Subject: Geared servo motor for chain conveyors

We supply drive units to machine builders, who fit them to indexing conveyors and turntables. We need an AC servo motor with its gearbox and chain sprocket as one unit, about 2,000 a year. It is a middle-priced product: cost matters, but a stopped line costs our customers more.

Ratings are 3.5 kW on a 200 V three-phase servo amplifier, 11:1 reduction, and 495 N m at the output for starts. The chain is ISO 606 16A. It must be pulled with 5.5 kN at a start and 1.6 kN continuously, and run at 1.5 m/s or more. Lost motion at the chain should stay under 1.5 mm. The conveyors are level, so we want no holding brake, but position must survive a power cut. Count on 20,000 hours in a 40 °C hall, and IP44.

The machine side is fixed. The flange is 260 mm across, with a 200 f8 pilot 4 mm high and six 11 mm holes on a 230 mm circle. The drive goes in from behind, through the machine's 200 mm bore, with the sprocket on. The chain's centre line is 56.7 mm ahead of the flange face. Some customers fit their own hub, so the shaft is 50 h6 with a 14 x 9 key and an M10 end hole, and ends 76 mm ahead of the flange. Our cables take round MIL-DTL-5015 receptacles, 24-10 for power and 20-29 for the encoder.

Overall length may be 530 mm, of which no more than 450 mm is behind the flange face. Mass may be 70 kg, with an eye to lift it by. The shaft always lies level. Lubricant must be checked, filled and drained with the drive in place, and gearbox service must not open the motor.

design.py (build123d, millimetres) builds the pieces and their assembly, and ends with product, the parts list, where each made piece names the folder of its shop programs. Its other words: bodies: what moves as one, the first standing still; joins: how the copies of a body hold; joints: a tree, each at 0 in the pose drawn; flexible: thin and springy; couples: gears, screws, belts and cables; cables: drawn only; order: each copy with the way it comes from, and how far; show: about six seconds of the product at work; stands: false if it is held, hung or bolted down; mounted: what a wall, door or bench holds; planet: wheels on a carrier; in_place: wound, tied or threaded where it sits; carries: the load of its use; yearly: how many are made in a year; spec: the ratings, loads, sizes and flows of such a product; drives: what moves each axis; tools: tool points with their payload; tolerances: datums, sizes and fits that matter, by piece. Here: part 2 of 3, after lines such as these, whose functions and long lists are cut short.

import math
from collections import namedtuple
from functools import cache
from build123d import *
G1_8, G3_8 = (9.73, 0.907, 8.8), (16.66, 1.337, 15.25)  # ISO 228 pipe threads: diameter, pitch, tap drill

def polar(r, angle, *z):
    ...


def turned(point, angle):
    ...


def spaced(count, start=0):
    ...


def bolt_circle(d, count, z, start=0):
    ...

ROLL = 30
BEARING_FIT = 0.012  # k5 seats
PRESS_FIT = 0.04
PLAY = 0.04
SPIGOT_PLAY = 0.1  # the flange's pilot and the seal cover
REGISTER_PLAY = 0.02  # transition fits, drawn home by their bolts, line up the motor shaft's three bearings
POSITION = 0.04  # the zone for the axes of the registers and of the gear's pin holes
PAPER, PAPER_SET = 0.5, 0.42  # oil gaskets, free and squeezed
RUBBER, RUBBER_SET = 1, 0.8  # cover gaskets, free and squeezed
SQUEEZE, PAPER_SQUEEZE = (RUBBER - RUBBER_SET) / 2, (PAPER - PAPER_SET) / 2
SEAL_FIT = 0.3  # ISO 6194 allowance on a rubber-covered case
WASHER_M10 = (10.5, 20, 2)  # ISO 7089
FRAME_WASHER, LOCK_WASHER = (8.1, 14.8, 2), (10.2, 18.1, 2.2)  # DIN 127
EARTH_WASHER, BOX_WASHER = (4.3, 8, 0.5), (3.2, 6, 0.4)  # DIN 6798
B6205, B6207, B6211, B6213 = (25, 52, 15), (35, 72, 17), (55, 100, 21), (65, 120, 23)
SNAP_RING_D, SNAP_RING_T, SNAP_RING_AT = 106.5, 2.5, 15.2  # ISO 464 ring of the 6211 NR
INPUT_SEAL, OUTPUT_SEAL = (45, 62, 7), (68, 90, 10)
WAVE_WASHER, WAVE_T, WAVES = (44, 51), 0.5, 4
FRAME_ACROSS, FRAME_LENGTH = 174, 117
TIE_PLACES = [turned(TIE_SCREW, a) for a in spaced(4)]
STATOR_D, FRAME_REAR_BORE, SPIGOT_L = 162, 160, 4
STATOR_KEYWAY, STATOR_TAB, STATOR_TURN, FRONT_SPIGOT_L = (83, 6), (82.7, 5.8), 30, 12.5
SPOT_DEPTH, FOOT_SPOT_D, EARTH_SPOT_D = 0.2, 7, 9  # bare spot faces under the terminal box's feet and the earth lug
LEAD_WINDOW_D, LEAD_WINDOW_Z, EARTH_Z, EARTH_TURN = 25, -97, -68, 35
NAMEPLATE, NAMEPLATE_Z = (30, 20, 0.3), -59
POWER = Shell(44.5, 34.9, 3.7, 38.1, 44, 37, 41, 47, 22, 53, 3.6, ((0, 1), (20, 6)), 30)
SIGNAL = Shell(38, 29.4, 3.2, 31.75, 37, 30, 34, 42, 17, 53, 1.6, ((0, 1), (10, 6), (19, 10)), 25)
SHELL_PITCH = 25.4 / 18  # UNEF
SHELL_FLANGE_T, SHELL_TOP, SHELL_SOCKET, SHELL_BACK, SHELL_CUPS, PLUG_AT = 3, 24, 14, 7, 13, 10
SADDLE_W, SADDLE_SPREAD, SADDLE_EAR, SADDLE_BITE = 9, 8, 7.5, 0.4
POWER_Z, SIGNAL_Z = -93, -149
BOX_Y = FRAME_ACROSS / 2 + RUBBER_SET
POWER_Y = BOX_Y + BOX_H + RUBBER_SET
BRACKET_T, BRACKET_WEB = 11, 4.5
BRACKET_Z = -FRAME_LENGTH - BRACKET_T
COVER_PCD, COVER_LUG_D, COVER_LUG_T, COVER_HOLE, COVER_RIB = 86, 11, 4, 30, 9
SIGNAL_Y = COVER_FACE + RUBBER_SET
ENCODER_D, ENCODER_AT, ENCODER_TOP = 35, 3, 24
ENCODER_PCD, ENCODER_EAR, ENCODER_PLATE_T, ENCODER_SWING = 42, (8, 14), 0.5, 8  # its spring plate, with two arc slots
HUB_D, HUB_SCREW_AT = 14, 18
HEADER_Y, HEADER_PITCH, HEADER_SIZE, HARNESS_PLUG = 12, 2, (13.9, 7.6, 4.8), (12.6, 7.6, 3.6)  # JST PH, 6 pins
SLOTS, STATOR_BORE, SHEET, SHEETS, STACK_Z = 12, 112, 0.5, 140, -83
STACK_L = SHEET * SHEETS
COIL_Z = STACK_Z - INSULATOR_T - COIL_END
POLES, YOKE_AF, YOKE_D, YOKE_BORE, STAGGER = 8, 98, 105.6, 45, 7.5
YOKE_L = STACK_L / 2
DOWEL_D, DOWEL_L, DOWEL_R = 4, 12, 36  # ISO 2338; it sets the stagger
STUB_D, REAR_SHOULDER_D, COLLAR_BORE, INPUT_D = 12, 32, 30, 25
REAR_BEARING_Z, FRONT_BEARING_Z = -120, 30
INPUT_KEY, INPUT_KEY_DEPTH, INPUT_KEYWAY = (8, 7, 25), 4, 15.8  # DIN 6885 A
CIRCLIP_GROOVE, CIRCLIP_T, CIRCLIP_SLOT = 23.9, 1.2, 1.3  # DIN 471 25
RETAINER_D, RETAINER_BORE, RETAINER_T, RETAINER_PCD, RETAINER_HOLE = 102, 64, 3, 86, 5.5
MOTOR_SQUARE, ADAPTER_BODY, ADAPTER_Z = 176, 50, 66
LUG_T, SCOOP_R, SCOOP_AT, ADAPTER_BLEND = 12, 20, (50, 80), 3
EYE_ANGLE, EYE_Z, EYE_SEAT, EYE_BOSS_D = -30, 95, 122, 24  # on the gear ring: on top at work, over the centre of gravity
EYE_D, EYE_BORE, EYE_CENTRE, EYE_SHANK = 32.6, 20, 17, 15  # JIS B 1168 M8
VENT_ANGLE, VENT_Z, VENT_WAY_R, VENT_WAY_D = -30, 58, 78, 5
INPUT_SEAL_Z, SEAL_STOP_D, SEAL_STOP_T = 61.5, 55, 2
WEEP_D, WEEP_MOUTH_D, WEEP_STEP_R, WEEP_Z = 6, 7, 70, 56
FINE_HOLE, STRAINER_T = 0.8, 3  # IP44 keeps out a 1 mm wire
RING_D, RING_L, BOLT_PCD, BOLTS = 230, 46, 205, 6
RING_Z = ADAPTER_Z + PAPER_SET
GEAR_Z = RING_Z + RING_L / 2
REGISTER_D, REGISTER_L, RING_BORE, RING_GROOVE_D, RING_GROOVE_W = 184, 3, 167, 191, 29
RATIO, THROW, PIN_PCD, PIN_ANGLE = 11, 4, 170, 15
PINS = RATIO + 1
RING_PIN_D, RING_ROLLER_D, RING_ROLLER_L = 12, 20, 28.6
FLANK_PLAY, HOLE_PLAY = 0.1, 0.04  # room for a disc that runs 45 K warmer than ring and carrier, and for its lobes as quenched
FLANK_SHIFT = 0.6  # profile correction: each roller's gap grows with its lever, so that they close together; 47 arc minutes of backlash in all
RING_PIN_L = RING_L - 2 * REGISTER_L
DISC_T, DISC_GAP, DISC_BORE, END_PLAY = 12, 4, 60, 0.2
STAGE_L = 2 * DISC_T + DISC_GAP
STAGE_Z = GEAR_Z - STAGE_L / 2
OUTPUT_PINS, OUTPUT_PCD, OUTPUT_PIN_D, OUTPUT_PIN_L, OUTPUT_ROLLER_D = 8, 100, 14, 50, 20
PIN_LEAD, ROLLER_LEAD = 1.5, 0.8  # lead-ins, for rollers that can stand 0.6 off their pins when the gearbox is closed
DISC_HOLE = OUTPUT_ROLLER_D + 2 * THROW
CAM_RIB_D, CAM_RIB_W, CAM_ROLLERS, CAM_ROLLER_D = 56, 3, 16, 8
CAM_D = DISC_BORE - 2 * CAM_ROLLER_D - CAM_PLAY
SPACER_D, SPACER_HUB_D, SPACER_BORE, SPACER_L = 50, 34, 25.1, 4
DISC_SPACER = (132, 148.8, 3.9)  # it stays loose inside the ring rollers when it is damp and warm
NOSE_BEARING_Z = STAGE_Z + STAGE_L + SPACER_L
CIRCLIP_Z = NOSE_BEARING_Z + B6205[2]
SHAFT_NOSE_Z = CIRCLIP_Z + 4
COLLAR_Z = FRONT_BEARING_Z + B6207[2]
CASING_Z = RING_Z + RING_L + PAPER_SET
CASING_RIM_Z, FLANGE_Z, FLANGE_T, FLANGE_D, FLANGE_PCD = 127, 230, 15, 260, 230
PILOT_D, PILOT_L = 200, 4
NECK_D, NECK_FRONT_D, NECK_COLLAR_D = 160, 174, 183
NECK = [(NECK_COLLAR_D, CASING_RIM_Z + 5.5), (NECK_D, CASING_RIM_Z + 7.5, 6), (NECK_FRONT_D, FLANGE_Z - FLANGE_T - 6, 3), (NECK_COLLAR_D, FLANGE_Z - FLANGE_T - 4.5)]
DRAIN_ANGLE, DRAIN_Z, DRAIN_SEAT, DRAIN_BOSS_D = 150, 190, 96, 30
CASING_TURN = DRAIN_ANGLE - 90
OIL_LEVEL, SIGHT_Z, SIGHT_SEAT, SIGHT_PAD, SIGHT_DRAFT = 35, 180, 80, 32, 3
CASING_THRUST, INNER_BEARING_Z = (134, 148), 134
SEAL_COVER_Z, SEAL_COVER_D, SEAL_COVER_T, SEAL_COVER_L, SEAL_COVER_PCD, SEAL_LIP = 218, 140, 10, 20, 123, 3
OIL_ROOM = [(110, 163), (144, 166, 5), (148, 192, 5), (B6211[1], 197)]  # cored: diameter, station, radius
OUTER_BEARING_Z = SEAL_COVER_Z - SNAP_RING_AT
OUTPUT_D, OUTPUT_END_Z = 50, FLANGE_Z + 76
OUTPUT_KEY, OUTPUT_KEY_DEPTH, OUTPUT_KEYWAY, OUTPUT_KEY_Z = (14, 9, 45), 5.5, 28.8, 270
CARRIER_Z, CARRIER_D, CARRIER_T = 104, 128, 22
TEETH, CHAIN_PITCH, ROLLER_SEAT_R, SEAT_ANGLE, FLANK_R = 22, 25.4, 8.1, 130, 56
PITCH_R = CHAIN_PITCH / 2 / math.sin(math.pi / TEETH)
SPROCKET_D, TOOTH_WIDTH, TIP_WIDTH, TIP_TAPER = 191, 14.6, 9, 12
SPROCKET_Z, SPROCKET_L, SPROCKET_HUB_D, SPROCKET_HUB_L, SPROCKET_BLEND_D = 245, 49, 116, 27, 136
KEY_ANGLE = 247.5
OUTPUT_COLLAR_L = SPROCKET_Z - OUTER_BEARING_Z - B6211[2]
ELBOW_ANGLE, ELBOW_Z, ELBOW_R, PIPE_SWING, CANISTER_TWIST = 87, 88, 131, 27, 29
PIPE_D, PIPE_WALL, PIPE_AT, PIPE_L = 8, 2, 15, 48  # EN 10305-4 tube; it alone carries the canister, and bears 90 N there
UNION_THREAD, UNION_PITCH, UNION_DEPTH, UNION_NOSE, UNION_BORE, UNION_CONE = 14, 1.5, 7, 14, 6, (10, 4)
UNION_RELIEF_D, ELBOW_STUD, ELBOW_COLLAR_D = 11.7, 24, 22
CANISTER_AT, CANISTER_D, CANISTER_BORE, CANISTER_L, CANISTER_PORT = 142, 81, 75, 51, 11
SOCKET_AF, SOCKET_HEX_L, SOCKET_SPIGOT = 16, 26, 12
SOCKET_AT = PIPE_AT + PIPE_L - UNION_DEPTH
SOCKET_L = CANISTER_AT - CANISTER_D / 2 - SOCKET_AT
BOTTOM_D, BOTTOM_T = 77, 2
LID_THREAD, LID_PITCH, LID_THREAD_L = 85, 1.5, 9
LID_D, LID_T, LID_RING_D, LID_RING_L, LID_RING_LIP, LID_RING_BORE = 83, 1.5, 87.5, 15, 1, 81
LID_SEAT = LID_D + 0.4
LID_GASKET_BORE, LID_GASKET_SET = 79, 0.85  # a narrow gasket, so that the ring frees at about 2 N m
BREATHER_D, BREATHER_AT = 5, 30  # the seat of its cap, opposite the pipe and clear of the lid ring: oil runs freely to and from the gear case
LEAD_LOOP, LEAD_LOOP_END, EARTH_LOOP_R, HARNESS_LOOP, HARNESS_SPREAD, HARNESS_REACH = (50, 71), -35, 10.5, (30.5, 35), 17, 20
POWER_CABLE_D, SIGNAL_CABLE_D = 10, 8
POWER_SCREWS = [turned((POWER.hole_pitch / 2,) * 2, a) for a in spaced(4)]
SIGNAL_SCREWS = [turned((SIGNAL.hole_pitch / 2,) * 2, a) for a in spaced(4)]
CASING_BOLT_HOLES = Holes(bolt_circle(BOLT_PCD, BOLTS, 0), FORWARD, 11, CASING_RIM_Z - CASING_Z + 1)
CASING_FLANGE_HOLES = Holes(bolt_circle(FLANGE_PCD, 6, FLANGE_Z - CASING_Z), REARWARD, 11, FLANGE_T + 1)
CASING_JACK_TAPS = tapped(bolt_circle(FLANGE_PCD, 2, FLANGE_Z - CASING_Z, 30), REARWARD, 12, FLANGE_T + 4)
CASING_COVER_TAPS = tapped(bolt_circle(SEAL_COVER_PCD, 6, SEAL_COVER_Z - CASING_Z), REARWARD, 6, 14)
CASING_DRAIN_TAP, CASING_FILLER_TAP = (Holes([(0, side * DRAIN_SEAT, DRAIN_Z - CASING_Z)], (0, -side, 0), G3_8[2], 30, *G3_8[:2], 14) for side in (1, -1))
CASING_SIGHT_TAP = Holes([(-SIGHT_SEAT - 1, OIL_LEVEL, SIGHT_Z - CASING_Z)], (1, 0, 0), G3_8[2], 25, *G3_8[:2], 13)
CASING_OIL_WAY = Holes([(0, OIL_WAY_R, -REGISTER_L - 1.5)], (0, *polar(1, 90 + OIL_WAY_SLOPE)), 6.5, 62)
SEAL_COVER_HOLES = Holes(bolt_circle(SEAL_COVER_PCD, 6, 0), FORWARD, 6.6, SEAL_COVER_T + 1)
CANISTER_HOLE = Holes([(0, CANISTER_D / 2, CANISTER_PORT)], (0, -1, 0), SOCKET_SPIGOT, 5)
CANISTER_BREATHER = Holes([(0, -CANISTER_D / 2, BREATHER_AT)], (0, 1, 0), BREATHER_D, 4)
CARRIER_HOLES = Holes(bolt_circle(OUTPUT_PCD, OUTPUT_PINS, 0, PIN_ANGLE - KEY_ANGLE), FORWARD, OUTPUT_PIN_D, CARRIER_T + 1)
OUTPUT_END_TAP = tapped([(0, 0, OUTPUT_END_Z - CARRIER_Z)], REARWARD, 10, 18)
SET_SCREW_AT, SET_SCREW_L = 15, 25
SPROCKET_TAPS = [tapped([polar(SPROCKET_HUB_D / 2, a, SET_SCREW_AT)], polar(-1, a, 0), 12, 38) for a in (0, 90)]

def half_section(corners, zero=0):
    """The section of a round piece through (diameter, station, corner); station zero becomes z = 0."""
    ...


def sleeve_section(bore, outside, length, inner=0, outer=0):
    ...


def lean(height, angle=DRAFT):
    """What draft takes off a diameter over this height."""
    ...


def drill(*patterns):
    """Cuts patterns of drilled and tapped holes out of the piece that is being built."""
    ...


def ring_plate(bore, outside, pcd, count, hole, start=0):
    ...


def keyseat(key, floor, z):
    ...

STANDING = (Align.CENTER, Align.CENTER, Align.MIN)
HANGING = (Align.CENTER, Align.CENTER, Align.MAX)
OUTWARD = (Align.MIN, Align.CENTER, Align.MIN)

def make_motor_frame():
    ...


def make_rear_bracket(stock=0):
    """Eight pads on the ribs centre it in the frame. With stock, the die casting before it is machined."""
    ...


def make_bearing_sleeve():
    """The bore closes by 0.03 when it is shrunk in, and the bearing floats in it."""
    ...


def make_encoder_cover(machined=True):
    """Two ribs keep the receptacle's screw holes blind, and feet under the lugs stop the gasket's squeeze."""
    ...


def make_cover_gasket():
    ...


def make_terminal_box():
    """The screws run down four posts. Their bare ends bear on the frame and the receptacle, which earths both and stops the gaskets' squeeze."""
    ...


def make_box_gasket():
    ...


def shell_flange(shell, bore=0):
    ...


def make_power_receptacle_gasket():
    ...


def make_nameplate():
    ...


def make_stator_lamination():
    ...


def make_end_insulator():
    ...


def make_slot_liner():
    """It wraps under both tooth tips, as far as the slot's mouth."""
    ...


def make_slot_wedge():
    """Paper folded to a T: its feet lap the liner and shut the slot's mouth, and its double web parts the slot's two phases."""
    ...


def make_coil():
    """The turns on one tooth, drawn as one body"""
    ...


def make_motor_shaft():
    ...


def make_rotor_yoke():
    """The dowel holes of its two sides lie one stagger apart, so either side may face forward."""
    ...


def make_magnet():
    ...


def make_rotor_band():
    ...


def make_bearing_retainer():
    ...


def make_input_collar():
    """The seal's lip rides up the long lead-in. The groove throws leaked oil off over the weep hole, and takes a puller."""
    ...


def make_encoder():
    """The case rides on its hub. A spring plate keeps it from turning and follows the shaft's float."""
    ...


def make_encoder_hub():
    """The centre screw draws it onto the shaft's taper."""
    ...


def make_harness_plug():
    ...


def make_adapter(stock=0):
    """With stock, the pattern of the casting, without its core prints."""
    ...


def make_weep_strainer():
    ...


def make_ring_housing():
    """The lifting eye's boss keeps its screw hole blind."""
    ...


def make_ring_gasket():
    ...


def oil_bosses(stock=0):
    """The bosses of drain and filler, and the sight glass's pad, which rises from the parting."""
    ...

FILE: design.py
def make_output_casing():
    """The drain points to +Y, the filler to -Y and the sight glass to -X."""
    register, thrust, back, pilot = CASING_Z - PAPER_SET - REGISTER_L + END_PLAY, STAGE_Z + STAGE_L + END_PLAY, FLANGE_Z - FLANGE_T, FLANGE_Z + PILOT_L
    mouth, shoulder = INNER_BEARING_Z - 3, INNER_BEARING_Z + B6213[2] + 0.5
    with BuildPart() as casing:
        revolve(half_section([
            (CASING_THRUST[0], thrust, -0.5), (CASING_THRUST[1], thrust, -0.5), (CASING_THRUST[1], register, 1.5), (REGISTER_D - REGISTER_PLAY, register, -0.6),
            (REGISTER_D - REGISTER_PLAY, CASING_Z), (RING_D, CASING_Z, -0.5), (RING_D, CASING_RIM_Z, -1), (NECK_COLLAR_D, CASING_RIM_Z), *NECK,
            (NECK_COLLAR_D, back), (FLANGE_D, back, -1), (FLANGE_D, FLANGE_Z, -1), (PILOT_D - SPIGOT_PLAY, FLANGE_Z), (PILOT_D - SPIGOT_PLAY, pilot, -0.8),
            (SEAL_COVER_D, pilot, -1), (SEAL_COVER_D, SEAL_COVER_Z), (B6211[1], SEAL_COVER_Z, -0.5), *OIL_ROOM[::-1],
            (OIL_ROOM[0][0], shoulder), (B6213[1], shoulder), (B6213[1], mouth, -1), (CASING_THRUST[0], mouth, 1.5)], CASING_Z), Axis.Z)
        add(oil_bosses())
        drill(CASING_BOLT_HOLES, CASING_FLANGE_HOLES, CASING_JACK_TAPS, CASING_COVER_TAPS, CASING_DRAIN_TAP, CASING_FILLER_TAP, CASING_SIGHT_TAP, CASING_OIL_WAY)
    return casing.part


def make_seal_cover():
    rim, clamp, lip = SEAL_COVER_D - SPIGOT_PLAY, SNAP_RING_T - PAPER_SET + END_PLAY / 2, SEAL_COVER_L - SEAL_LIP
    recess = B6211[2] - SNAP_RING_AT + END_PLAY
    with BuildPart() as cover:
        revolve(half_section([(SNAP_RING_D + 1.5, 0), (rim, 0, -0.8), (rim, SEAL_COVER_T, -0.8), (106, SEAL_COVER_T, 2), (106, SEAL_COVER_L, -1),
                              (78, SEAL_COVER_L, -0.5), (78, lip), (OUTPUT_SEAL[1], lip), (OUTPUT_SEAL[1], recess, -1),
                              (B6211[1] + 1, recess), (B6211[1] + 1, clamp), (SNAP_RING_D + 1.5, clamp)]), Axis.Z)
        drill(SEAL_COVER_HOLES)
    return cover.part


def make_seal_cover_gasket():
    with BuildPart() as gasket:
        extrude(ring_plate(SNAP_RING_D + 1.5, SEAL_COVER_D - 1, SEAL_COVER_PCD, 6, 6.6), PAPER)
    return gasket.part


# Cycloidal stage

def cycloid(angle):
    """A point of the disc's flank: the path of a ring roller's centre, less the roller's radius and the flank's play.
    Pin circle and roller are both taken larger by the profile correction, so that three or four rollers share the load."""
    (cx, cy), (ex, ey) = polar(PIN_PCD / 2 + FLANK_SHIFT, angle), polar(THROW, PINS * angle)
    nx, ny = cx - PINS * ex, cy - PINS * ey
    inward = (RING_ROLLER_D / 2 + FLANK_SHIFT + FLANK_PLAY) / math.hypot(nx, ny)
    return (cx - ex - nx * inward, cy - ey - ny * inward)


def make_cycloid_disc():
    lobe = [cycloid(k * 360 / RATIO / 60) for k in range(61)]
    with BuildPart() as disc:
        with BuildSketch():
            with BuildLine():
                for angle in spaced(RATIO):
                    Spline(*[turned(p, angle) for p in lobe])
            make_face()
        extrude(amount=DISC_T)
        Hole(DISC_BORE / 2)
        with PolarLocations(OUTPUT_PCD / 2, OUTPUT_PINS):
            Hole(DISC_HOLE / 2)
        chamfer(disc.edges().filter_by(GeomType.CIRCLE).filter_by(lambda e: e.radius > DISC_HOLE or e.center().Z > 1), 0.5)
    return disc.part


def make_eccentric():
    cam_l = (STAGE_L - CAM_RIB_W) / 2
    with BuildPart() as eccentric:
        with Locations((0, -THROW, 0), (0, THROW, STAGE_L - cam_l)):
            Cylinder(CAM_D / 2, cam_l, align=STANDING)
        with Locations((0, 0, cam_l)):
            Cylinder(CAM_RIB_D / 2, CAM_RIB_W, align=STANDING)
        Hole(INPUT_D / 2)
        ends = eccentric.edges().filter_by(GeomType.CIRCLE).group_by(Axis.Z)
        chamfer(ends[0] + ends[-1], 0.5)
        Box(INPUT_KEYWAY, INPUT_KEY[0], STAGE_L, align=OUTWARD, mode=Mode.SUBTRACT)
    return eccentric.part


def make_eccentric_spacer():
    with BuildPart() as spacer:
        revolve(half_section([(SPACER_BORE, 0), (SPACER_D, 0, -0.3), (SPACER_D, SPACER_L / 2, -0.3), (SPACER_HUB_D, SPACER_L / 2, 0.5),
                              (SPACER_HUB_D, SPACER_L, -0.3), (SPACER_BORE, SPACER_L, -0.3)]), Axis.Z)
    return spacer.part


def make_roller_cage():
    pitch_r = (DISC_BORE + CAM_D) / 4
    with BuildPart() as cage:
        revolve(sleeve_section(2 * pitch_r - 4, 2 * pitch_r + 4, DISC_T), Axis.Z)
        with Locations((0, 0, DISC_T / 2)):
            with PolarLocations(pitch_r, CAM_ROLLERS):
                Cylinder(CAM_ROLLER_D / 2, DISC_T - 2)
    return cage.part


def make_disc_spacer():
    bore, outside, t = DISC_SPACER
    with BuildPart() as spacer:
        revolve(half_section([(bore, 0), (outside, 0), (outside - lean(t), t, 0.5), (bore + lean(t), t, 0.5)]), Axis.Z)
    return spacer.part


def make_ring_pin():
    with BuildPart() as pin:
        Cylinder((RING_PIN_D - PLAY) / 2, RING_PIN_L, align=STANDING)
        chamfer(pin.edges().filter_by(GeomType.CIRCLE), 0.6)
    return pin.part


def make_ring_roller():
    with BuildPart() as roller:
        revolve(sleeve_section(RING_PIN_D, RING_ROLLER_D, RING_ROLLER_L, 0.4, 0.4), Axis.Z)
    return roller.part


def make_output_pin():
    running, pressed, step = OUTPUT_PIN_D - PLAY, OUTPUT_PIN_D + PRESS_FIT, OUTPUT_PIN_L - CARRIER_T
    with BuildPart() as pin:
        revolve(half_section([(0, 0), (running, 0, -PIN_LEAD), (running, step), (pressed, step), (pressed, OUTPUT_PIN_L, -0.8), (0, OUTPUT_PIN_L)]), Axis.Z)
    return pin.part


def make_output_roller():
    with BuildPart() as roller:
        revolve(sleeve_section(OUTPUT_PIN_D, OUTPUT_ROLLER_D - 2 * HOLE_PLAY, STAGE_L, ROLLER_LEAD, 0.4), Axis.Z)
    return roller.part


# Output

def make_output_shaft():
    inner, outer, end = B6213[0] + BEARING_FIT, B6211[0] + BEARING_FIT, OUTPUT_D - 0.01
    front, nose, step = CARRIER_Z + CARRIER_T, CIRCLIP_Z + 0.5, SPROCKET_Z - 1
    seat_end = INNER_BEARING_Z + B6213[2]
    with BuildPart() as shaft:
        revolve(half_section([
            (0, SHAFT_NOSE_Z + 2.5), (44, SHAFT_NOSE_Z + 2.5, 1), (44, nose), (B6205[1], nose), (B6205[1], CARRIER_Z, -1), (CARRIER_D, CARRIER_Z, -1),
            (CARRIER_D, front, -1), (78, front, 2), (78, INNER_BEARING_Z, -0.5), (inner, INNER_BEARING_Z), (inner, seat_end), (64, seat_end + 0.5),
            (64, OUTER_BEARING_Z, -0.5), (outer, OUTER_BEARING_Z), (outer, step, -0.8), (end, step), (end, OUTPUT_END_Z, -1), (0, OUTPUT_END_Z)],
            CARRIER_Z), Axis.Z)
        extrude(keyseat(OUTPUT_KEY, OUTPUT_D / 2 - OUTPUT_KEY_DEPTH, OUTPUT_KEY_Z - CARRIER_Z), OUTPUT_KEY[1], mode=Mode.SUBTRACT)
        drill(CARRIER_HOLES, OUTPUT_END_TAP)
    return shaft.part


def make_output_collar():
    with BuildPart() as collar:
        revolve(sleeve_section(B6211[0] - PRESS_FIT, OUTPUT_SEAL[0], OUTPUT_COLLAR_L, 0.5, 1), Axis.Z)
    return collar.part


def tooth_gap():
    """Half a gap of the sprocket, about +X: the root, the end of the roller's seat, and the flank's end at the tip."""
    way = Vector(polar(1, 180 - SEAT_ANGLE / 2))
    seat, centre = (Vector(PITCH_R, 0) + way * r for r in (ROLLER_SEAT_R, ROLLER_SEAT_R + FLANK_R))
    spread = math.acos((centre.length ** 2 + (SPROCKET_D / 2) ** 2 - FLANK_R ** 2) / (centre.length * SPROCKET_D))
    return (PITCH_R - ROLLER_SEAT_R, 0), (seat.X, seat.Y), polar(SPROCKET_D / 2, math.degrees(math.atan2(centre.Y, centre.X) - spread))


def make_sprocket():
    plate, side, taper_d = SPROCKET_L - TOOTH_WIDTH, (TOOTH_WIDTH - TIP_WIDTH) / 2, SPROCKET_D - 2 * TIP_TAPER
    root, seat, tip = tooth_gap()
    with BuildSketch() as gap:
        with BuildLine():
            RadiusArc(root, seat, ROLLER_SEAT_R)
            RadiusArc(seat, tip, -FLANK_R)
            Polyline(tip, (SPROCKET_D / 2 + 2, tip[1]), (SPROCKET_D / 2 + 2, 0))
            mirror(about=Plane.XZ)
        make_face()
    with BuildPart() as sprocket:
        revolve(half_section([(OUTPUT_D, 0, -1), (SPROCKET_HUB_D, 0, -1.5), (SPROCKET_HUB_D, SPROCKET_HUB_L, 2), (SPROCKET_BLEND_D, plate, 2), (taper_d, plate),
                              (SPROCKET_D, plate + side), (SPROCKET_D, SPROCKET_L - side), (taper_d, SPROCKET_L), (OUTPUT_D, SPROCKET_L, -1)]), Axis.Z)
        with BuildSketch():
            with PolarLocations(0, TEETH, 180 / TEETH):
                add(gap.sketch)
        extrude(amount=SPROCKET_L, mode=Mode.SUBTRACT)
        Box(OUTPUT_KEYWAY, OUTPUT_KEY[0], SPROCKET_L, align=OUTWARD, mode=Mode.SUBTRACT)
        drill(*SPROCKET_TAPS)
    return sprocket.part


# Oil canister and pipe

def make_canister():
    thread = CANISTER_L - LID_THREAD_L
    with BuildPart() as canister:
        revolve(half_section([(BOTTOM_D, 0), (CANISTER_D, 0, -0.5), (CANISTER_D, thread - 2), (LID_THREAD, thread), (LID_THREAD, CANISTER_L, -1),
                              (CANISTER_BORE, CANISTER_L), (CANISTER_BORE, BOTTOM_T), (BOTTOM_D, BOTTOM_T)]), Axis.Z)
        drill(CANISTER_HOLE, CANISTER_BREATHER)
    return canister.part


def make_breather_cap():
    """Its head shelters the fine hole across its neck. z = 0 is the canister's outside."""
    stem, wall = BREATHER_D + PRESS_FIT, (CANISTER_D - CANISTER_BORE) / 2
    with BuildPart() as cap:
        revolve(half_section([(0, -wall), (stem, -wall, -0.3), (stem, 0), (7, 0), (7, 3), (11, 3), (11, 5, -0.5), (0, 5)]), Axis.Z)
        with Locations((0, 0, 2.5)):
            Cylinder(1, 2 * wall, align=HANGING, mode=Mode.SUBTRACT)
        with Locations((0, 0, 1.8)):
            Cylinder(FINE_HOLE / 2, 8, rotation=(0, 90, 0), mode=Mode.SUBTRACT)
    return cap.part


def make_canister_bottom():
    with BuildPart() as bottom:
        Cylinder(BOTTOM_D / 2 - 0.2, BOTTOM_T, align=STANDING)
    return bottom.part


def union_bore(length):
    """The cone, the pipe's seat and the oil way of a compression union, from its mouth inward."""
    return [(UNION_CONE[0], 0), (PIPE_D + 0.1, UNION_CONE[1]), (PIPE_D + 0.1, UNION_DEPTH), (UNION_BORE, UNION_DEPTH), (UNION_BORE, length)]


def make_canister_socket():
    spigot, end, relief = SOCKET_SPIGOT - 0.1, SOCKET_L + 4, UNION_NOSE - 3
    with BuildPart() as socket:
        revolve(half_section([(0, 0), (UNION_THREAD, 0, -1), (UNION_THREAD, relief), (UNION_RELIEF_D, relief), (UNION_RELIEF_D, UNION_NOSE), (UNION_THREAD, UNION_NOSE),
                              (UNION_THREAD, SOCKET_L), (spigot, SOCKET_L), (spigot, end, -0.5), (0, end)]), Axis.Z)
        with BuildSketch(Plane.XY.offset(UNION_NOSE)):
            RegularPolygon(SOCKET_AF / 2, 6, major_radius=False)
        extrude(amount=SOCKET_HEX_L)
        revolve(half_section([(0, 0), *union_bore(end), (0, end)]), Axis.Z, mode=Mode.SUBTRACT)
    return socket.part


def make_canister_lid():
    with BuildPart() as lid:
        Cylinder(LID_D / 2, LID_T, align=STANDING)
    return lid.part


def make_lid_gasket():
    with BuildPart() as gasket:
        revolve(sleeve_section(LID_GASKET_BORE, LID_D, RUBBER), Axis.Z)
    return gasket.part


def make_lid_ring():
    lip = LID_RING_L - LID_RING_LIP
    with BuildPart() as ring:
        revolve(half_section([(LID_THREAD, 0), (LID_RING_D, 0, -0.4), (LID_RING_D, LID_RING_L, 1), (LID_RING_BORE, LID_RING_L),
                              (LID_RING_BORE, lip), (LID_SEAT, lip), (LID_SEAT, lip - LID_T), (LID_THREAD, lip - LID_T)]), Axis.Z)
    return ring.part


def make_oil_pipe():
    with BuildPart() as pipe:
        revolve(sleeve_section(PIPE_D - 2 * PIPE_WALL, PIPE_D, PIPE_L), Axis.Z)
    return pipe.part


def make_elbow():
    """The pipe leaves along +z, and the stud points to -y."""
    mouth = PIPE_AT + UNION_DEPTH
    with BuildPart() as elbow:
        Box(18, 16, 18)
        fillet(elbow.edges(), 6)
        Cylinder(UNION_THREAD / 2, mouth, align=STANDING)
        with Locations(Plane.XZ):
            Cylinder(G1_8[0] / 2, ELBOW_STUD, align=STANDING)
            with Locations((0, 0, 6)):
                add(hexagon(17, ELBOW_STUD - 16))
            with Locations((0, 0, ELBOW_STUD - 10)):
                Cylinder(ELBOW_COLLAR_D / 2, 3, align=HANGING)
            Cylinder(2.5, ELBOW_STUD, align=STANDING, mode=Mode.SUBTRACT)
        revolve(half_section([(0, mouth), *[(d, mouth - z) for d, z in union_bore(mouth + 3)], (0, -3)]), Axis.Z, mode=Mode.SUBTRACT)
    return elbow.part


def make_union_nut():
    """z = 0 is the union's mouth."""
    with BuildPart() as nut:
        with Locations((0, 0, -9)):
            add(hexagon(17, 16))
        revolve(half_section([(0, -9), (UNION_THREAD, -9), (UNION_THREAD, 2), (11.2, 2), (11.2, 4), (PIPE_D + 0.2, 4), (PIPE_D + 0.2, 7), (0, 7)]),
                Axis.Z, mode=Mode.SUBTRACT)
    return nut.part


def make_ferrule():
    with BuildPart() as ferrule:
        revolve(half_section([(PIPE_D, -3), (8.56, -3), (UNION_CONE[0], 0), (11, 1), (11, 4), (PIPE_D, 4)]), Axis.Z)
    return ferrule.part


# Bought fittings, connectors, bearings and fasteners

def hexagon(across, height):
    corner = across / math.cos(math.pi / 6)
    with BuildPart() as head:
        with BuildSketch():
            RegularPolygon(across / 2, 6, major_radius=False)
        extrude(amount=height)
        edge = (corner - across) / 2
        revolve(half_section([(0, 0), (across - 0.2, 0), (corner + 0.2, edge), (corner + 0.2, height - edge), (across - 0.2, height), (0, height)]),
                Axis.Z, mode=Mode.INTERSECT)
    return head.part


def make_eye_bolt():
    with BuildPart() as eye:
        revolve(half_section([(0, -EYE_SHANK), (8, -EYE_SHANK, -0.6), (8, 0), (16, 0), (15, 4, 1), (8, 6), (0, 6)]), Axis.Z)
        with Locations((0, 0, EYE_CENTRE)):
            Torus((EYE_D + EYE_BORE) / 4, (EYE_D - EYE_BORE) / 4, rotation=(90, 0, 0))
    return eye.part


def make_vent():
    """Open both ways, through a filter, so that the gear case stays at room pressure."""
    with BuildPart() as vent:
        revolve(half_section([(0, -7), (G1_8[0], -7), (G1_8[0], 1.5), (12, 1.5), (12, 3.5, -0.5), (G1_8[0], 3.5), (G1_8[0], 19.5, -0.5), (0, 19.5)]), Axis.Z)
        with Locations((0, 0, 7)):
            add(hexagon(13, 11))
        with Locations((0, 0, 15)):
            Cylinder(2, 22, align=HANGING, mode=Mode.SUBTRACT)
        with Locations((0, 0, 13)):
            Cylinder(0.75, 14, rotation=(90, 0, 0), mode=Mode.SUBTRACT)
    return vent.part


def make_sight_glass():
    """Its window is drawn as one body with it"""
    with BuildPart() as glass:
        revolve(half_section([(11, -9), (G3_8[0], -9, -1), (G3_8[0], 4), (11, 4)]), Axis.Z)
        with Locations((0, 0, 4)):
            add(hexagon(19, 7))
        with Locations((0, 0, 4), (0, 0, 12)):
            Cylinder(5.5, 4, mode=Mode.SUBTRACT)
    return glass.part


def make_drain_plug():
    with BuildPart() as plug:
        Box(13, 13, 16, align=STANDING)
        chamfer(plug.edges().group_by(Axis.Z)[-1], 1)
        revolve(half_section([(0, 0), (16.6, 0), (16.6, 16), (0, 16)]), Axis.Z, mode=Mode.INTERSECT)
        revolve(half_section([(0, -9), (G3_8[0], -9, -1), (G3_8[0], 5), (0, 5)]), Axis.Z)
    return plug.part


def contacts(shell):
    return [polar(d / 2, a) for d, count in shell.pin_rings for a in spaced(count, 90)]


def make_receptacle(shell):
    floor = SHELL_TOP - SHELL_SOCKET
    with BuildPart() as receptacle:
        extrude(shell_flange(shell), SHELL_FLANGE_T)
        revolve(half_section([(0, -SHELL_BACK), (shell.thread - 3, -SHELL_BACK), (shell.thread - 3, 1), (shell.thread, 1), (shell.thread, SHELL_TOP, -0.6),
                              (shell.thread - 4, SHELL_TOP), (shell.thread - 4, floor), (0, floor)]), Axis.Z)
        with Locations(*[(*p, -SHELL_CUPS) for p in contacts(shell)]):
            Cylinder(shell.pin / 2, SHELL_CUPS + floor + 9, align=STANDING)
        with Locations((shell.thread / 2 - 3, 0, floor)):
            Box(1.5, 2, SHELL_SOCKET, align=OUTWARD)
    return receptacle.part


def make_receptacle_gasket(shell):
    with BuildPart() as gasket:
        extrude(shell_flange(shell, shell.thread - 2.5), RUBBER)
    return gasket.part


def make_plug(shell):
    """A straight plug: fluted coupling nut, barrel, clamp nut and the two saddles of its cable clamp."""
    mouth, top = SHELL_TOP - PLUG_AT, shell.length
    ear, middle = shell.boot / 2 + SADDLE_EAR, top + 1 + SADDLE_W / 2
    with BuildPart() as plug:
        revolve(half_section([(0, 0.5), (shell.thread - 4.3, 0.5), (shell.thread - 4.3, mouth), (shell.thread, mouth), (shell.thread, 0), (shell.nut, 0, -0.6),
                              (shell.nut, 11, -0.6), (shell.nut - 2, 11), (shell.nut - 2, 18, -1), (shell.barrel, 18), (shell.barrel, 21),
                              (shell.barrel + 3, 21, -0.5), (shell.barrel + 3, 25, -0.5), (shell.barrel, 25), (shell.barrel, top - 11),
                              (shell.clamp, top - 11, -0.6), (shell.clamp, top, -1), (0, top)]), Axis.Z)
        with PolarLocations(shell.nut / 2 + 0.3, 36, 5):
            Cylinder(0.8, 11, align=STANDING, mode=Mode.SUBTRACT)
        with BuildSketch(Plane.XY.offset(top + 1)):
            Circle(shell.boot / 2 + 2.5)
        extrude(amount=SADDLE_W)
        with BuildSketch(Plane.XZ):
            with Locations((0, middle)):
                SlotCenterToCenter(2 * ear, SADDLE_W - 1)
        extrude(amount=SADDLE_SPREAD, both=True)
        with Locations((0, -3.5, top), (0, 3.5, top)):
            Box(2 * shell.clamp, 2, 2 * SADDLE_W, align=STANDING, mode=Mode.SUBTRACT)
        with Locations((0, 0, top)):
            Box(2 * ear + 3, 5, SADDLE_W / 2, align=STANDING)
            Cylinder(shell.boot / 2 + 1.5, 2, align=STANDING)
        with Locations((0, 0, top - 3)):
            Cylinder(shell.boot / 2 - SADDLE_BITE, 2 * SADDLE_W, align=STANDING, mode=Mode.SUBTRACT)
        with Locations(*clamp_screws(shell)):
            Cylinder(1.5, 2 * SADDLE_SPREAD, align=HANGING, mode=Mode.SUBTRACT)
            Cylinder(1.7, SADDLE_SPREAD + 3.5, align=HANGING, mode=Mode.SUBTRACT)
        with Locations(*contacts(shell)):
            Cylinder(shell.pin / 2, 10, align=STANDING, mode=Mode.SUBTRACT)
        with Locations((shell.thread / 2 - 3.2, 0, 0)):
            Box(2, 2.3, mouth, align=OUTWARD, mode=Mode.SUBTRACT)
    return plug.part


def make_boot(shell, cable):
    with BuildPart() as boot:
        revolve(half_section([(cable, -3), (shell.boot, -3), (shell.boot, shell.boot_length), (shell.boot - 3, shell.boot_length),
                              (shell.boot - 3, 2 * SADDLE_W), (cable, SADDLE_W + 1)]), Axis.Z)
    return boot.part


def make_earth_lug():
    with BuildPart() as lug:
        with BuildSketch():
            Circle(4)
            Rectangle(4, 11, align=(Align.CENTER, Align.MIN))
            Circle(2.15, mode=Mode.SUBTRACT)
        extrude(amount=1)
        with Locations((0, 8.5, 2.3)):
            Cylinder(2.2, 5, rotation=(90, 0, 0))
    return lug.part


def ball_row(bearing, play=0):
    """The section of a bearing's row of balls, which is drawn as one body with its outer ring"""
    bore, outside, width = bearing
    with BuildSketch(Plane.XZ) as sketch:
        with Locations(((bore + outside) / 4, width / 2)):
            Circle(0.14 * (outside - bore) + play)
    return sketch.sketch


def make_inner_ring(bearing):
    bore, outside, width = bearing
    with BuildPart() as ring:
        revolve(sleeve_section(bore, bore + 0.32 * (outside - bore), width, 1), Axis.Z)
        revolve(ball_row(bearing, PLAY), Axis.Z, mode=Mode.SUBTRACT)
    return ring.part


def make_outer_ring(bearing, sealed=False, snap_ring=False):
    bore, outside, width = bearing
    with BuildPart() as ring:
        revolve(sleeve_section(outside - 0.32 * (outside - bore), outside, width, 0, 1), Axis.Z)
        revolve(ball_row(bearing), Axis.Z)
        for z in (0.4, width - 1.4) * sealed:
            revolve(Pos(0, 0, z) * sleeve_section(bore + 0.33 * (outside - bore), outside - 3, 1), Axis.Z)
        if snap_ring:
            revolve(Pos(0, 0, SNAP_RING_AT) * sleeve_section(outside - 3, SNAP_RING_D, SNAP_RING_T), Axis.Z)
    return ring.part


def make_lip_seal(seal):
    """Case and lip are drawn free; the lip faces +z."""
    shaft, outside, width = seal
    with BuildPart() as ring:
        revolve(half_section([(shaft + 2, 0), (outside + SEAL_FIT, 0, -0.5), (outside + SEAL_FIT, width, -0.5), (outside - 4, width), (outside - 4, 2), (shaft + 6, 2),
                              (shaft + 5, width - 1), (shaft + 2, width - 1), (shaft - 0.4, width - 2.5), (shaft + 2, 2)]), Axis.Z)
    return ring.part


def make_wave_washer():
    """Its crests are drawn 0.2 into the bearing that they load."""
    rise = REAR_BEARING_Z - BRACKET_Z - BRACKET_WEB + 0.2 - WAVE_T
    with BuildLine() as rims:
        for d in WAVE_WASHER:
            Spline(*[polar(d / 2, a, rise * math.sin(math.radians(WAVES * a / 2)) ** 2) for a in spaced(8 * WAVES)], periodic=True)
    with BuildPart() as washer:
        add(Solid.extrude(Face.make_surface_from_curves(*rims.edges()), (0, 0, WAVE_T)))
    return washer.part


def make_circlip():
    with BuildPart() as clip:
        with BuildSketch():
            with Locations((-0.6, 0)):
                Circle(14.4)
            with Locations((14, -3), (14, 3)):
                Circle(2.3)
                Circle(1, mode=Mode.SUBTRACT)
            Circle(CIRCLIP_GROOVE / 2, mode=Mode.SUBTRACT)
            Rectangle(20, 1.6, align=(Align.MIN, Align.CENTER), mode=Mode.SUBTRACT)
        extrude(amount=CIRCLIP_T)
    return clip.part


def make_key(key):
    with BuildPart() as bar:
        extrude(keyseat(key, 0, 0), key[1])
    return bar.part


def make_dowel():
    with BuildPart() as dowel:
        Cylinder(DOWEL_D / 2, DOWEL_L, align=STANDING)
        chamfer(dowel.edges().filter_by(GeomType.CIRCLE), DOWEL_D / 10)
    return dowel.part


def shank(d, length):
    return half_section([(0, 0), (d, 0), (d, -length, -min(0.12 * d, 0.6)), (0, -length)])


def make_hex_bolt(d, length):
    with BuildPart() as bolt:
        add(hexagon(*{8: (13, 5.3), 10: (16, 6.4)}[d]))
        revolve(shank(d, length), Axis.Z)
    return bolt.part


def make_cap_screw(d, length):
    head, key = {3: (5.5, 2.5), 4: (7, 3), 5: (8.5, 4), 6: (10, 5)}[d]
    with BuildPart() as screw:
        Cylinder(head / 2, d, align=STANDING)
        chamfer(screw.edges().sort_by(Axis.Z)[-1], d / 10)
        revolve(shank(d, length), Axis.Z)
        with BuildSketch(Plane.XY.offset(d)):
            RegularPolygon(key / 2, 6, major_radius=False)
        extrude(amount=-0.55 * d, mode=Mode.SUBTRACT)
    return screw.part


def make_pan_screw(d, length):
    head, height = {3: (5.6, 2.4), 4: (8, 3.1)}[d]
    with BuildPart() as screw:
        Cylinder(head / 2, height, align=STANDING)
        fillet(screw.edges().sort_by(Axis.Z)[-1], height / 2)
        revolve(shank(d, length), Axis.Z)
        with BuildSketch(Plane.XY.offset(height)):
            Rectangle(d, d / 4)
            Rectangle(d / 4, d)
        extrude(amount=-0.6 * height, mode=Mode.SUBTRACT)
    return screw.part


def make_set_screw():
    with BuildPart() as screw:
        revolve(shank(12, SET_SCREW_L), Axis.Z)
        with BuildSketch():
            RegularPolygon(3, 6, major_radius=False)
        extrude(amount=-8, mode=Mode.SUBTRACT)
    return screw.part


def make_washer(size, split=False):
    with BuildPart() as washer:
        revolve(sleeve_section(*size), Axis.Z)
        if split:
            Box(size[1], 0.8, size[2], align=OUTWARD, mode=Mode.SUBTRACT)
    return washer.part


# Places

UNIT = Pos(0, 0, FLANGE_D / 2) * Rot(ROLL, 0, 0) * Plane.YZ.location
FLIP = Rot(0, 180, 0)


def station(z, angle=0):
    return UNIT * Pos(0, 0, z) * Rot(0, 0, angle)


def around(pcd, count, z, start=0):
    return [station(z, a) * Pos(pcd / 2, 0, 0) for a in spaced(count, start)]


def radial(r, angle, z):
    """z points away from the main axis, x rearward."""
    return station(z, angle) * Pos(r, 0, 0) * Rot(0, 90, 0)


def on_top(y, z):
    """z points the way of the connectors, y rearward."""
    return UNIT * Pos(0, y, z) * Rot(-90, 0, 0)


def clamp_screws(shell):
    seat = Pos(shell.boot / 2 + SADDLE_EAR, -SADDLE_SPREAD, shell.length + 1 + SADDLE_W / 2) * Rot(90, 0, 0)
    return [Rot(0, 0, a) * seat for a in spaced(2)]


ENCODER = station(BRACKET_Z) * FLIP
HEADER = ENCODER * Pos(0, HEADER_Y, ENCODER_TOP)
POWER_SEAT, SIGNAL_SEAT = on_top(POWER_Y, POWER_Z), on_top(SIGNAL_Y, SIGNAL_Z)
POWER_PLUG, SIGNAL_PLUG = POWER_SEAT * Pos(0, 0, PLUG_AT), SIGNAL_SEAT * Pos(0, 0, PLUG_AT)

EARTH = on_top(FRAME_ACROSS / 2 - SPOT_DEPTH + EARTH_WASHER[2], EARTH_Z) * Rot(0, 0, -EARTH_TURN)
DISCS = [station(STAGE_Z + k * (DISC_T + DISC_GAP), PIN_ANGLE + 180 * k) * Pos(THROW, 0, 0) for k in range(2)]
YOKES = [station(STACK_Z + k * YOKE_L, k * STAGGER) for k in (1, 0)]
PIPE = station(ELBOW_Z, ELBOW_ANGLE - 90) * Pos(0, ELBOW_R, 0) * Rot(0, 90 - PIPE_SWING, 0)
UNIONS = [PIPE * Pos(0, 0, PIPE_AT + UNION_DEPTH), PIPE * Pos(0, 0, SOCKET_AT) * FLIP]
CANISTER = PIPE * Pos(0, 0, CANISTER_AT) * Rot(0, 0, CANISTER_TWIST) * Rot(-90, 0, 0) * Pos(0, 0, -CANISTER_PORT)
LID_AT = CANISTER_L + LID_GASKET_SET
SIGHT = station(SIGHT_Z, CASING_TURN) * Pos(-SIGHT_SEAT, OIL_LEVEL, 0) * Rot(0, -90, 0)
TIES = [*[UNIT * Pos(*p, LUG_T) for p in TIE_PLACES], *[UNIT * Pos(*p, BRACKET_Z) * FLIP for p in TIE_PLACES]]
CASING_BOLTS = around(BOLT_PCD, BOLTS, CASING_RIM_Z)
SET_SCREWS = [radial(r + SET_SCREW_L, KEY_ANGLE + a, SPROCKET_Z + SET_SCREW_AT)
              for r, a in ((OUTPUT_D / 2 - OUTPUT_KEY_DEPTH + OUTPUT_KEY[1], 0), (OUTPUT_D / 2, 90))]

if __name__ == "__main__":
    lamination, insulator, liner, wedge, coil = make_stator_lamination(), make_end_insulator(), make_slot_liner(), make_slot_wedge(), make_coil()
    yoke, magnet, spacer, cage, disc = make_rotor_yoke(), make_magnet(), make_eccentric_spacer(), make_roller_cage(), make_cycloid_disc()
    ring_gasket, ring_pin, ring_roller = make_ring_gasket(), make_ring_pin(), make_ring_roller()
    output_pin, output_roller, union_nut, ferrule = make_output_pin(), make_output_roller(), make_union_nut(), make_ferrule()
    frame_bolt, frame_washer = make_hex_bolt(8, 25), make_washer(FRAME_WASHER, split=True)
    casing_bolt, casing_washer, lock_washer = make_hex_bolt(10, 80), make_washer(WASHER_M10), make_washer(LOCK_WASHER, split=True)
    cap_m3, cap_m4, cap_m5, cap_m6 = make_cap_screw(3, 5), make_cap_screw(4, 12), make_cap_screw(5, 12), make_cap_screw(6, 20)
    small_screw, box_screw, set_screw = make_pan_screw(3, 8), make_pan_screw(3, 35), make_set_screw()
    box_washer, pipe_plug = make_washer(BOX_WASHER), make_drain_plug()
    power_clamp_screw, signal_clamp_screw = make_pan_screw(3, POWER.screw), make_pan_screw(3, SIGNAL.screw)
    assembly = Compound(children=[
        UNIT * make_adapter(),  # Adapter-1
        radial(RING_D / 2 - 1 - STRAINER_T, DRAIN_ANGLE, WEEP_Z) * make_weep_strainer(),  # Weep strainer-1
        UNIT * make_motor_frame(),  # Motor frame-1
        *[station(STACK_Z + k * SHEET, STATOR_TURN) * lamination for k in range(SHEETS)],  # Stator lamination
        station(STACK_Z) * FLIP * insulator,  # End insulator-1
        station(STACK_Z + STACK_L) * insulator,  # End insulator-2
        *[station(STACK_Z + STACK_L / 2, a) * liner for a in spaced(SLOTS, 180 / SLOTS)],  # Slot liner
        *[station(STACK_Z + STACK_L / 2, a) * wedge for a in spaced(SLOTS, 180 / SLOTS)],  # Slot wedge
        *[station(STACK_Z + STACK_L / 2, a) * coil for a in spaced(SLOTS)],  # Stator coil
        radial(FRAME_ACROSS / 2, 0, NAMEPLATE_Z) * make_nameplate(),  # Nameplate-1
        station(-FRAME_LENGTH) * make_rear_bracket(),  # Rear bracket-1
        station(BRACKET_Z + BRACKET_WEB) * make_bearing_sleeve(),  # Bearing sleeve-1
        station(BRACKET_Z + BRACKET_WEB) * make_wave_washer(),  # Wave washer-1
        *[place * frame_washer for place in TIES],  # Frame washer
        *[place * Pos(0, 0, FRAME_WASHER[2]) * frame_bolt for place in TIES],  # Frame bolt
        station(0, PIN_ANGLE + 90) * make_motor_shaft(),  # Motor shaft-1
        *[place * yoke for place in YOKES],  # Rotor yoke
        station(STACK_Z + YOKE_L - DOWEL_L / 2, STAGGER / 2) * Pos(DOWEL_R, 0, 0) * make_dowel(),  # Yoke dowel-1
        *[place * Rot(0, 0, a) * magnet for place in YOKES for a in spaced(POLES)],  # Rotor magnet
        station(STACK_Z) * make_rotor_band(),  # Rotor band-1
        station(REAR_BEARING_Z) * make_inner_ring(B6205),  # Rear bearing inner ring-1
        station(REAR_BEARING_Z) * make_outer_ring(B6205, sealed=True),  # Rear bearing outer ring-1
        station(FRONT_BEARING_Z) * make_inner_ring(B6207),  # Front bearing inner ring-1
        station(FRONT_BEARING_Z) * make_outer_ring(B6207, sealed=True),  # Front bearing outer ring-1
        station(FRONT_BEARING_Z - RETAINER_T) * make_bearing_retainer(),  # Bearing retainer-1
        *[place * FLIP * cap_m5 for place in around(RETAINER_PCD, 4, FRONT_BEARING_Z - RETAINER_T, 45)],  # Retainer screw
        station(INPUT_SEAL_Z) * make_lip_seal(INPUT_SEAL),  # Input seal-1
        station(COLLAR_Z) * make_input_collar(),  # Input collar-1
        ENCODER * make_encoder(),  # Encoder-1
        ENCODER * make_encoder_hub(),  # Encoder hub-1
        ENCODER * Pos(0, 0, HUB_SCREW_AT) * cap_m4,  # Hub screw-1
        *[ENCODER * Pos(*p) * cap_m3 for p in bolt_circle(ENCODER_PCD, 2, ENCODER_PLATE_T)],  # Encoder screw
        HEADER * make_harness_plug(),  # Harness plug-1
        ENCODER * Pos(0, 0, -SQUEEZE) * make_cover_gasket(),  # Cover gasket-1
        ENCODER * Pos(0, 0, RUBBER_SET) * make_encoder_cover(),  # Encoder cover-1
        *[ENCODER * Pos(*p) * cap_m4 for p in bolt_circle(COVER_PCD, 4, RUBBER_SET + COVER_LUG_T, 45)],  # Cover screw
        SIGNAL_SEAT * Pos(0, 0, SQUEEZE - RUBBER) * make_receptacle_gasket(SIGNAL),  # Encoder receptacle gasket-1
        SIGNAL_SEAT * make_receptacle(SIGNAL),  # Encoder receptacle-1
        *[SIGNAL_SEAT * Pos(*p, SHELL_FLANGE_T) * small_screw for p in SIGNAL_SCREWS],  # Receptacle screw
        SIGNAL_PLUG * make_plug(SIGNAL),  # Encoder plug-1
        SIGNAL_PLUG * Pos(0, 0, SIGNAL.length) * make_boot(SIGNAL, SIGNAL_CABLE_D),  # Encoder boot-1
        *[SIGNAL_PLUG * place * signal_clamp_screw for place in clamp_screws(SIGNAL)],  # Encoder clamp screw
        EARTH * FLIP * make_washer(EARTH_WASHER),  # Earth washer-1
        EARTH * make_earth_lug(),  # Earth lug-1
        EARTH * Pos(0, 0, 1) * make_pan_screw(4, 6),  # Earth screw-1
        on_top(BOX_Y + SQUEEZE - RUBBER, POWER_Z) * make_box_gasket(),  # Box gasket-1
        on_top(BOX_Y, POWER_Z) * make_terminal_box(),  # Terminal box-1
        POWER_SEAT * Pos(0, 0, SQUEEZE - RUBBER) * make_power_receptacle_gasket(),  # Power receptacle gasket-1
        POWER_SEAT * make_receptacle(POWER),  # Power receptacle-1
        *[POWER_SEAT * Pos(*p, SHELL_FLANGE_T) * box_washer for p in POWER_SCREWS],  # Box washer
        *[POWER_SEAT * Pos(*p, SHELL_FLANGE_T + BOX_WASHER[2]) * box_screw for p in POWER_SCREWS],  # Box screw
        POWER_PLUG * make_plug(POWER),  # Power plug-1
        POWER_PLUG * Pos(0, 0, POWER.length) * make_boot(POWER, POWER_CABLE_D),  # Power boot-1
        *[POWER_PLUG * place * power_clamp_screw for place in clamp_screws(POWER)],  # Power clamp screw
        station(ADAPTER_Z - PAPER_SQUEEZE) * ring_gasket,  # Ring gasket-1
        station(RING_Z + RING_L - PAPER_SQUEEZE) * ring_gasket,  # Ring gasket-2
        station(RING_Z) * make_ring_housing(),  # Ring housing-1
        *[place * ring_pin for place in around(PIN_PCD, PINS, RING_Z + REGISTER_L, PIN_ANGLE)],  # Ring pin
        *[place * ring_roller for place in around(PIN_PCD, PINS, GEAR_Z - RING_ROLLER_L / 2, PIN_ANGLE)],  # Ring roller
        station(STAGE_Z) * FLIP * spacer,  # Eccentric spacer-1
        station(STAGE_Z + STAGE_L) * spacer,  # Eccentric spacer-2
        station(GEAR_Z, PIN_ANGLE + 90) * Pos(INPUT_D / 2 - INPUT_KEY_DEPTH, 0, 0) * make_key(INPUT_KEY),  # Input key-1
        station(STAGE_Z, PIN_ANGLE + 90) * make_eccentric(),  # Eccentric-1
        *[place * cage for place in DISCS],  # Roller cage
        *[place * disc for place in DISCS],  # Cycloid disc
        station(GEAR_Z - DISC_SPACER[2] / 2) * make_disc_spacer(),  # Disc spacer-1
        station(NOSE_BEARING_Z) * make_inner_ring(B6205),  # Nose bearing inner ring-1
        station(NOSE_BEARING_Z) * make_outer_ring(B6205),  # Nose bearing outer ring-1
        station(CIRCLIP_Z) * make_circlip(),  # Circlip-1
        station(CARRIER_Z, KEY_ANGLE) * make_output_shaft(),  # Output shaft-1
        *[place * output_pin for place in around(OUTPUT_PCD, OUTPUT_PINS, CARRIER_Z + CARRIER_T - OUTPUT_PIN_L, PIN_ANGLE)],  # Output pin
        *[place * output_roller for place in around(OUTPUT_PCD, OUTPUT_PINS, STAGE_Z, PIN_ANGLE)],  # Output roller
        station(CASING_Z, CASING_TURN) * make_output_casing(),  # Output casing-1
        station(INNER_BEARING_Z) * make_inner_ring(B6213),  # Carrier bearing inner ring-1
        station(INNER_BEARING_Z) * make_outer_ring(B6213),  # Carrier bearing outer ring-1
        station(OUTER_BEARING_Z) * make_inner_ring(B6211),  # Output bearing inner ring-1
        station(OUTER_BEARING_Z) * make_outer_ring(B6211, snap_ring=True),  # Output bearing outer ring-1
        station(SPROCKET_Z - OUTPUT_COLLAR_L) * make_output_collar(),  # Output collar-1
        station(SEAL_COVER_Z - PAPER_SQUEEZE) * make_seal_cover_gasket(),  # Seal cover gasket-1
        station(SEAL_COVER_Z + PAPER_SET) * make_seal_cover(),  # Seal cover-1
        station(SEAL_COVER_Z + PAPER_SET + SEAL_COVER_L - SEAL_LIP) * FLIP * make_lip_seal(OUTPUT_SEAL),  # Output seal-1
        *[place * cap_m6 for place in around(SEAL_COVER_PCD, 6, SEAL_COVER_Z + PAPER_SET + SEAL_COVER_T)],  # Seal cover screw
        *[place * casing_washer for place in CASING_BOLTS],  # Casing washer
        *[place * Pos(0, 0, WASHER_M10[2]) * lock_washer for place in CASING_BOLTS],  # Lock washer
        *[place * Pos(0, 0, WASHER_M10[2] + LOCK_WASHER[2]) * casing_bolt for place in CASING_BOLTS],  # Casing bolt
        station(OUTPUT_KEY_Z, KEY_ANGLE) * Pos(OUTPUT_D / 2 - OUTPUT_KEY_DEPTH, 0, 0) * make_key(OUTPUT_KEY),  # Output key-1
        station(SPROCKET_Z, KEY_ANGLE) * make_sprocket(),  # Sprocket-1
        *[place * set_screw for place in SET_SCREWS],  # Set screw
        radial(EYE_SEAT, EYE_ANGLE, EYE_Z) * make_eye_bolt(),  # Eye bolt-1
        radial(RING_D / 2, VENT_ANGLE, VENT_Z) * make_vent(),  # Vent-1
        radial(DRAIN_SEAT, DRAIN_ANGLE, DRAIN_Z) * pipe_plug,  # Drain plug-1
        radial(DRAIN_SEAT, DRAIN_ANGLE + 180, DRAIN_Z) * pipe_plug,  # Filler plug-1
        SIGHT * make_sight_glass(),  # Sight glass-1
        PIPE * make_elbow(),  # Elbow-1
        PIPE * Pos(0, 0, PIPE_AT) * make_oil_pipe(),  # Oil pipe-1
        *[place * union_nut for place in UNIONS],  # Union nut
        *[place * ferrule for place in UNIONS],  # Ferrule
        PIPE * Pos(0, 0, SOCKET_AT) * make_canister_socket(),  # Canister socket-1
        CANISTER * make_canister(),  # Canister-1
        CANISTER * make_canister_bottom(),  # Canister bottom-1
        CANISTER * Pos(0, -CANISTER_D / 2, BREATHER_AT) * Rot(90, 0, 0) * make_breather_cap(),  # Breather cap-1
        CANISTER * Pos(0, 0, (CANISTER_L + LID_AT - RUBBER) / 2) * make_lid_gasket(),  # Lid gasket-1
        CANISTER * Pos(0, 0, LID_AT) * make_canister_lid(),  # Canister lid-1
        CANISTER * Pos(0, 0, LID_AT + LID_T + LID_RING_LIP - LID_RING_L) * make_lid_ring(),  # Lid ring-1
    ])


# The product

def point(x, y, z, place=UNIT):
    return list((place * Pos(x, y, z)).position)


def way(x, y, z, place=UNIT):
    return list(((place * Pos(x, y, z)).position - place.position))


def copies(name, last, first=1):
    return [f"{name}-{k}" for k in range(first, last + 1)]


def made(name, material, finish, **more):
    return {name: {"folder": name.lower().replace(" ", "_"), "material": material, "finish": finish, **more}}


def thread(male, d, pitch, start, end):
    ends = [[0, 0, z] if isinstance(z, (int, float)) else z for z in (start, end)]
    return {"male": male, "d": d, "pitch": pitch, "from": ends[0], "to": ends[1]}


def bearing(name, bought, grams):
    return {f"{name} bearing {ring} ring": {"bought": bought, "finish": "steel", "grams": round(grams * share)} for ring, share in (("inner", 0.3), ("outer", 0.7))}


def rings(name):
    return [f"{name} bearing inner ring-1", f"{name} bearing outer ring-1"]


def connector(name, shell, number, rating, finish, grams):
    saddles = [thread(False, 3, 0.5, point(0, 0, 3.5 - 2 * SADDLE_SPREAD, at), point(0, 0, -2 * SADDLE_SPREAD, at)) for at in clamp_screws(shell)]
    return {f"{name} receptacle": {"bought": f"box receptacle MS3102A{number}P, {rating}", "finish": PAINT, "grams": grams[0],
                                   "threads": [thread(True, shell.thread, SHELL_PITCH, PLUG_AT - 3, SHELL_TOP)]},
            f"{name} plug": {"bought": f"straight plug MS3106B{number}S with cable clamp MS3057, {rating}", "finish": finish, "grams": grams[1],
                             "threads": [thread(False, shell.thread, SHELL_PITCH, 0, SHELL_TOP - PLUG_AT), *saddles]},
            f"{name} boot": {"bought": f"telescoping cable bushing set MS3420 for plug size {number[:2]}", "material": "rubber CR", "finish": "black rubber"},
            f"{name} clamp screw": {"bought": f"ISO7045 M3x{shell.screw}"}}


def register_fit(d, z, size, angle=0):
    return {"at": polar(d / 2, angle, z), "size": size, "position": POSITION}


def pin_holes(places, z):
    return [{"at": [x, y, z], "position": POSITION} for x, y, _ in places]


def measured(face, *features):
    """A piece's close sizes, taken from the face that it seats on and from its first feature."""
    return {"datums": [face, features[0]["at"]], "features": list(features)}


def put(names, direction=None, travel=60):
    step = {"put": [names] if isinstance(names, str) else names}
    return {**step, "from": direction, "travel": travel} if direction else step


def group(name, *steps):
    return {"group": name, "steps": list(steps)}


def outward(angle, length=1):
    return way(*polar(length, angle, 0))


def lead(d, finish, *points):
    return {"d": d, "finish": finish, "through": [["housing", *p] for p in points]}


def link(start, end, r, rise):
    """An insulated link behind the end windings, from the coil at one angle to the coil at another."""
    steps = max(round(abs(end - start) / 20), 1)
    arc = [start + 11 + k * (end - start - 22) / steps for k in range(steps + 1)]
    return lead(2, "#b5651d plastic", (point(*polar(r, start + 4, COIL_Z)), BACK),
                *[(point(*polar(r, a, COIL_Z - rise)), outward(a + 90)) for a in arc], (point(*polar(r, end - 4, COIL_Z)), AHEAD))


def phase_lead(colour, cup, coil, z):
    """From its solder cup through the window, round a loop of slack behind the end windings, to its first coil."""
    (x, back), (inner, outer), end = polar(POWER.pin_rings[1][0] / 2, cup), LEAD_LOOP, LEAD_LOOP_END
    return lead(3, colour, (point(x, CUPS_Y, POWER_Z - back), DOWN), (point(x, FRAME_REAR_BORE / 2, POWER_Z - back - 1), way(0, -1, -0.2)),
                (point(x + 2, outer - 6, z + 1.5), way(0.35, -1, -0.25)),
                *[(point(*polar(inner, a, z)), outward(a - 90)) for a in range(end + 90, end - 1, -30)],
                (point(*polar((inner + outer) / 2, end - 10, z)), outward(end - 10)),
                *[(point(*polar(outer, a, z)), outward(a + 90)) for a in range(end, coil - 10, 30)], (point(*polar(outer - 2, coil, COIL_Z)), AHEAD))


def earth_lead():
    """From the middle cup, by a turn of slack in the terminal box, to the lug."""
    middle = on_top(FRAME_ACROSS / 2, POWER_Z + EARTH_LOOP_R)
    turn = [(point(*polar(EARTH_LOOP_R, a, height), middle), way(*polar(1, a - 90, 0), middle)) for a, height in ((0, 6.5), (-90, 7), (-180, 5), (-270, 3), (-345, 2.8))]
    return lead(3, "green plastic", (point(0, CUPS_Y, POWER_Z), DOWN), *turn, (point(0, 11, 2.3, EARTH), way(0, -1, 0, EARTH)))


def harness_core(pin, colour):
    """From its solder cup, by a loop over the encoder that lets the cover come off, to its pin of the plug."""
    x, (low, high), entry = (2.5 - pin) * HEADER_PITCH, HARNESS_LOOP, ENCODER_TOP + 2.4
    cup_x, cup_back = polar(SIGNAL.pin_rings[2][0] / 2, 18 * abs(x) - 36)
    far, mouth = math.copysign(HARNESS_SPREAD, x) - x, HEADER_Y + 5.8
    stops = [((math.copysign(cup_x, x), SIGNAL_Y - SHELL_CUPS, BRACKET_Z - SIGNAL_Z + cup_back), DOWN), ((far, HEADER_Y - 4, low), DOWN), ((far, -HARNESS_REACH, low), DOWN),
             (((far + x) / 2, -HARNESS_REACH - math.hypot(far - x, high - low) / 2, (low + high) / 2), way(*Vector(x - far, 0, high - low).normalized(), ENCODER)),
             ((x, -HARNESS_REACH, high), TOP), ((x, mouth, high), TOP), ((x, mouth + (high - entry) / 2, (high + entry) / 2), AHEAD), ((x, mouth, entry), DOWN)]
    return lead(1.2, f"{colour} plastic", *[(point(*at, ENCODER), heading) for at, heading in stops])


def loose_cable(d, finish, plug, shell, run):
    """A cable from its plug, through the boot and on along its run."""
    tip = point(0, 0, shell.length + shell.boot_length, plug)
    spots = [Vector(p) for p in (tip, *run, run[-1])]
    ways = [list((after - before).normalized()) for before, after in zip(spots, spots[2:])]
    return lead(d, finish, (point(0, 0, shell.length - 3, plug), TOP), (tip, TOP), *zip(map(list, run), ways))
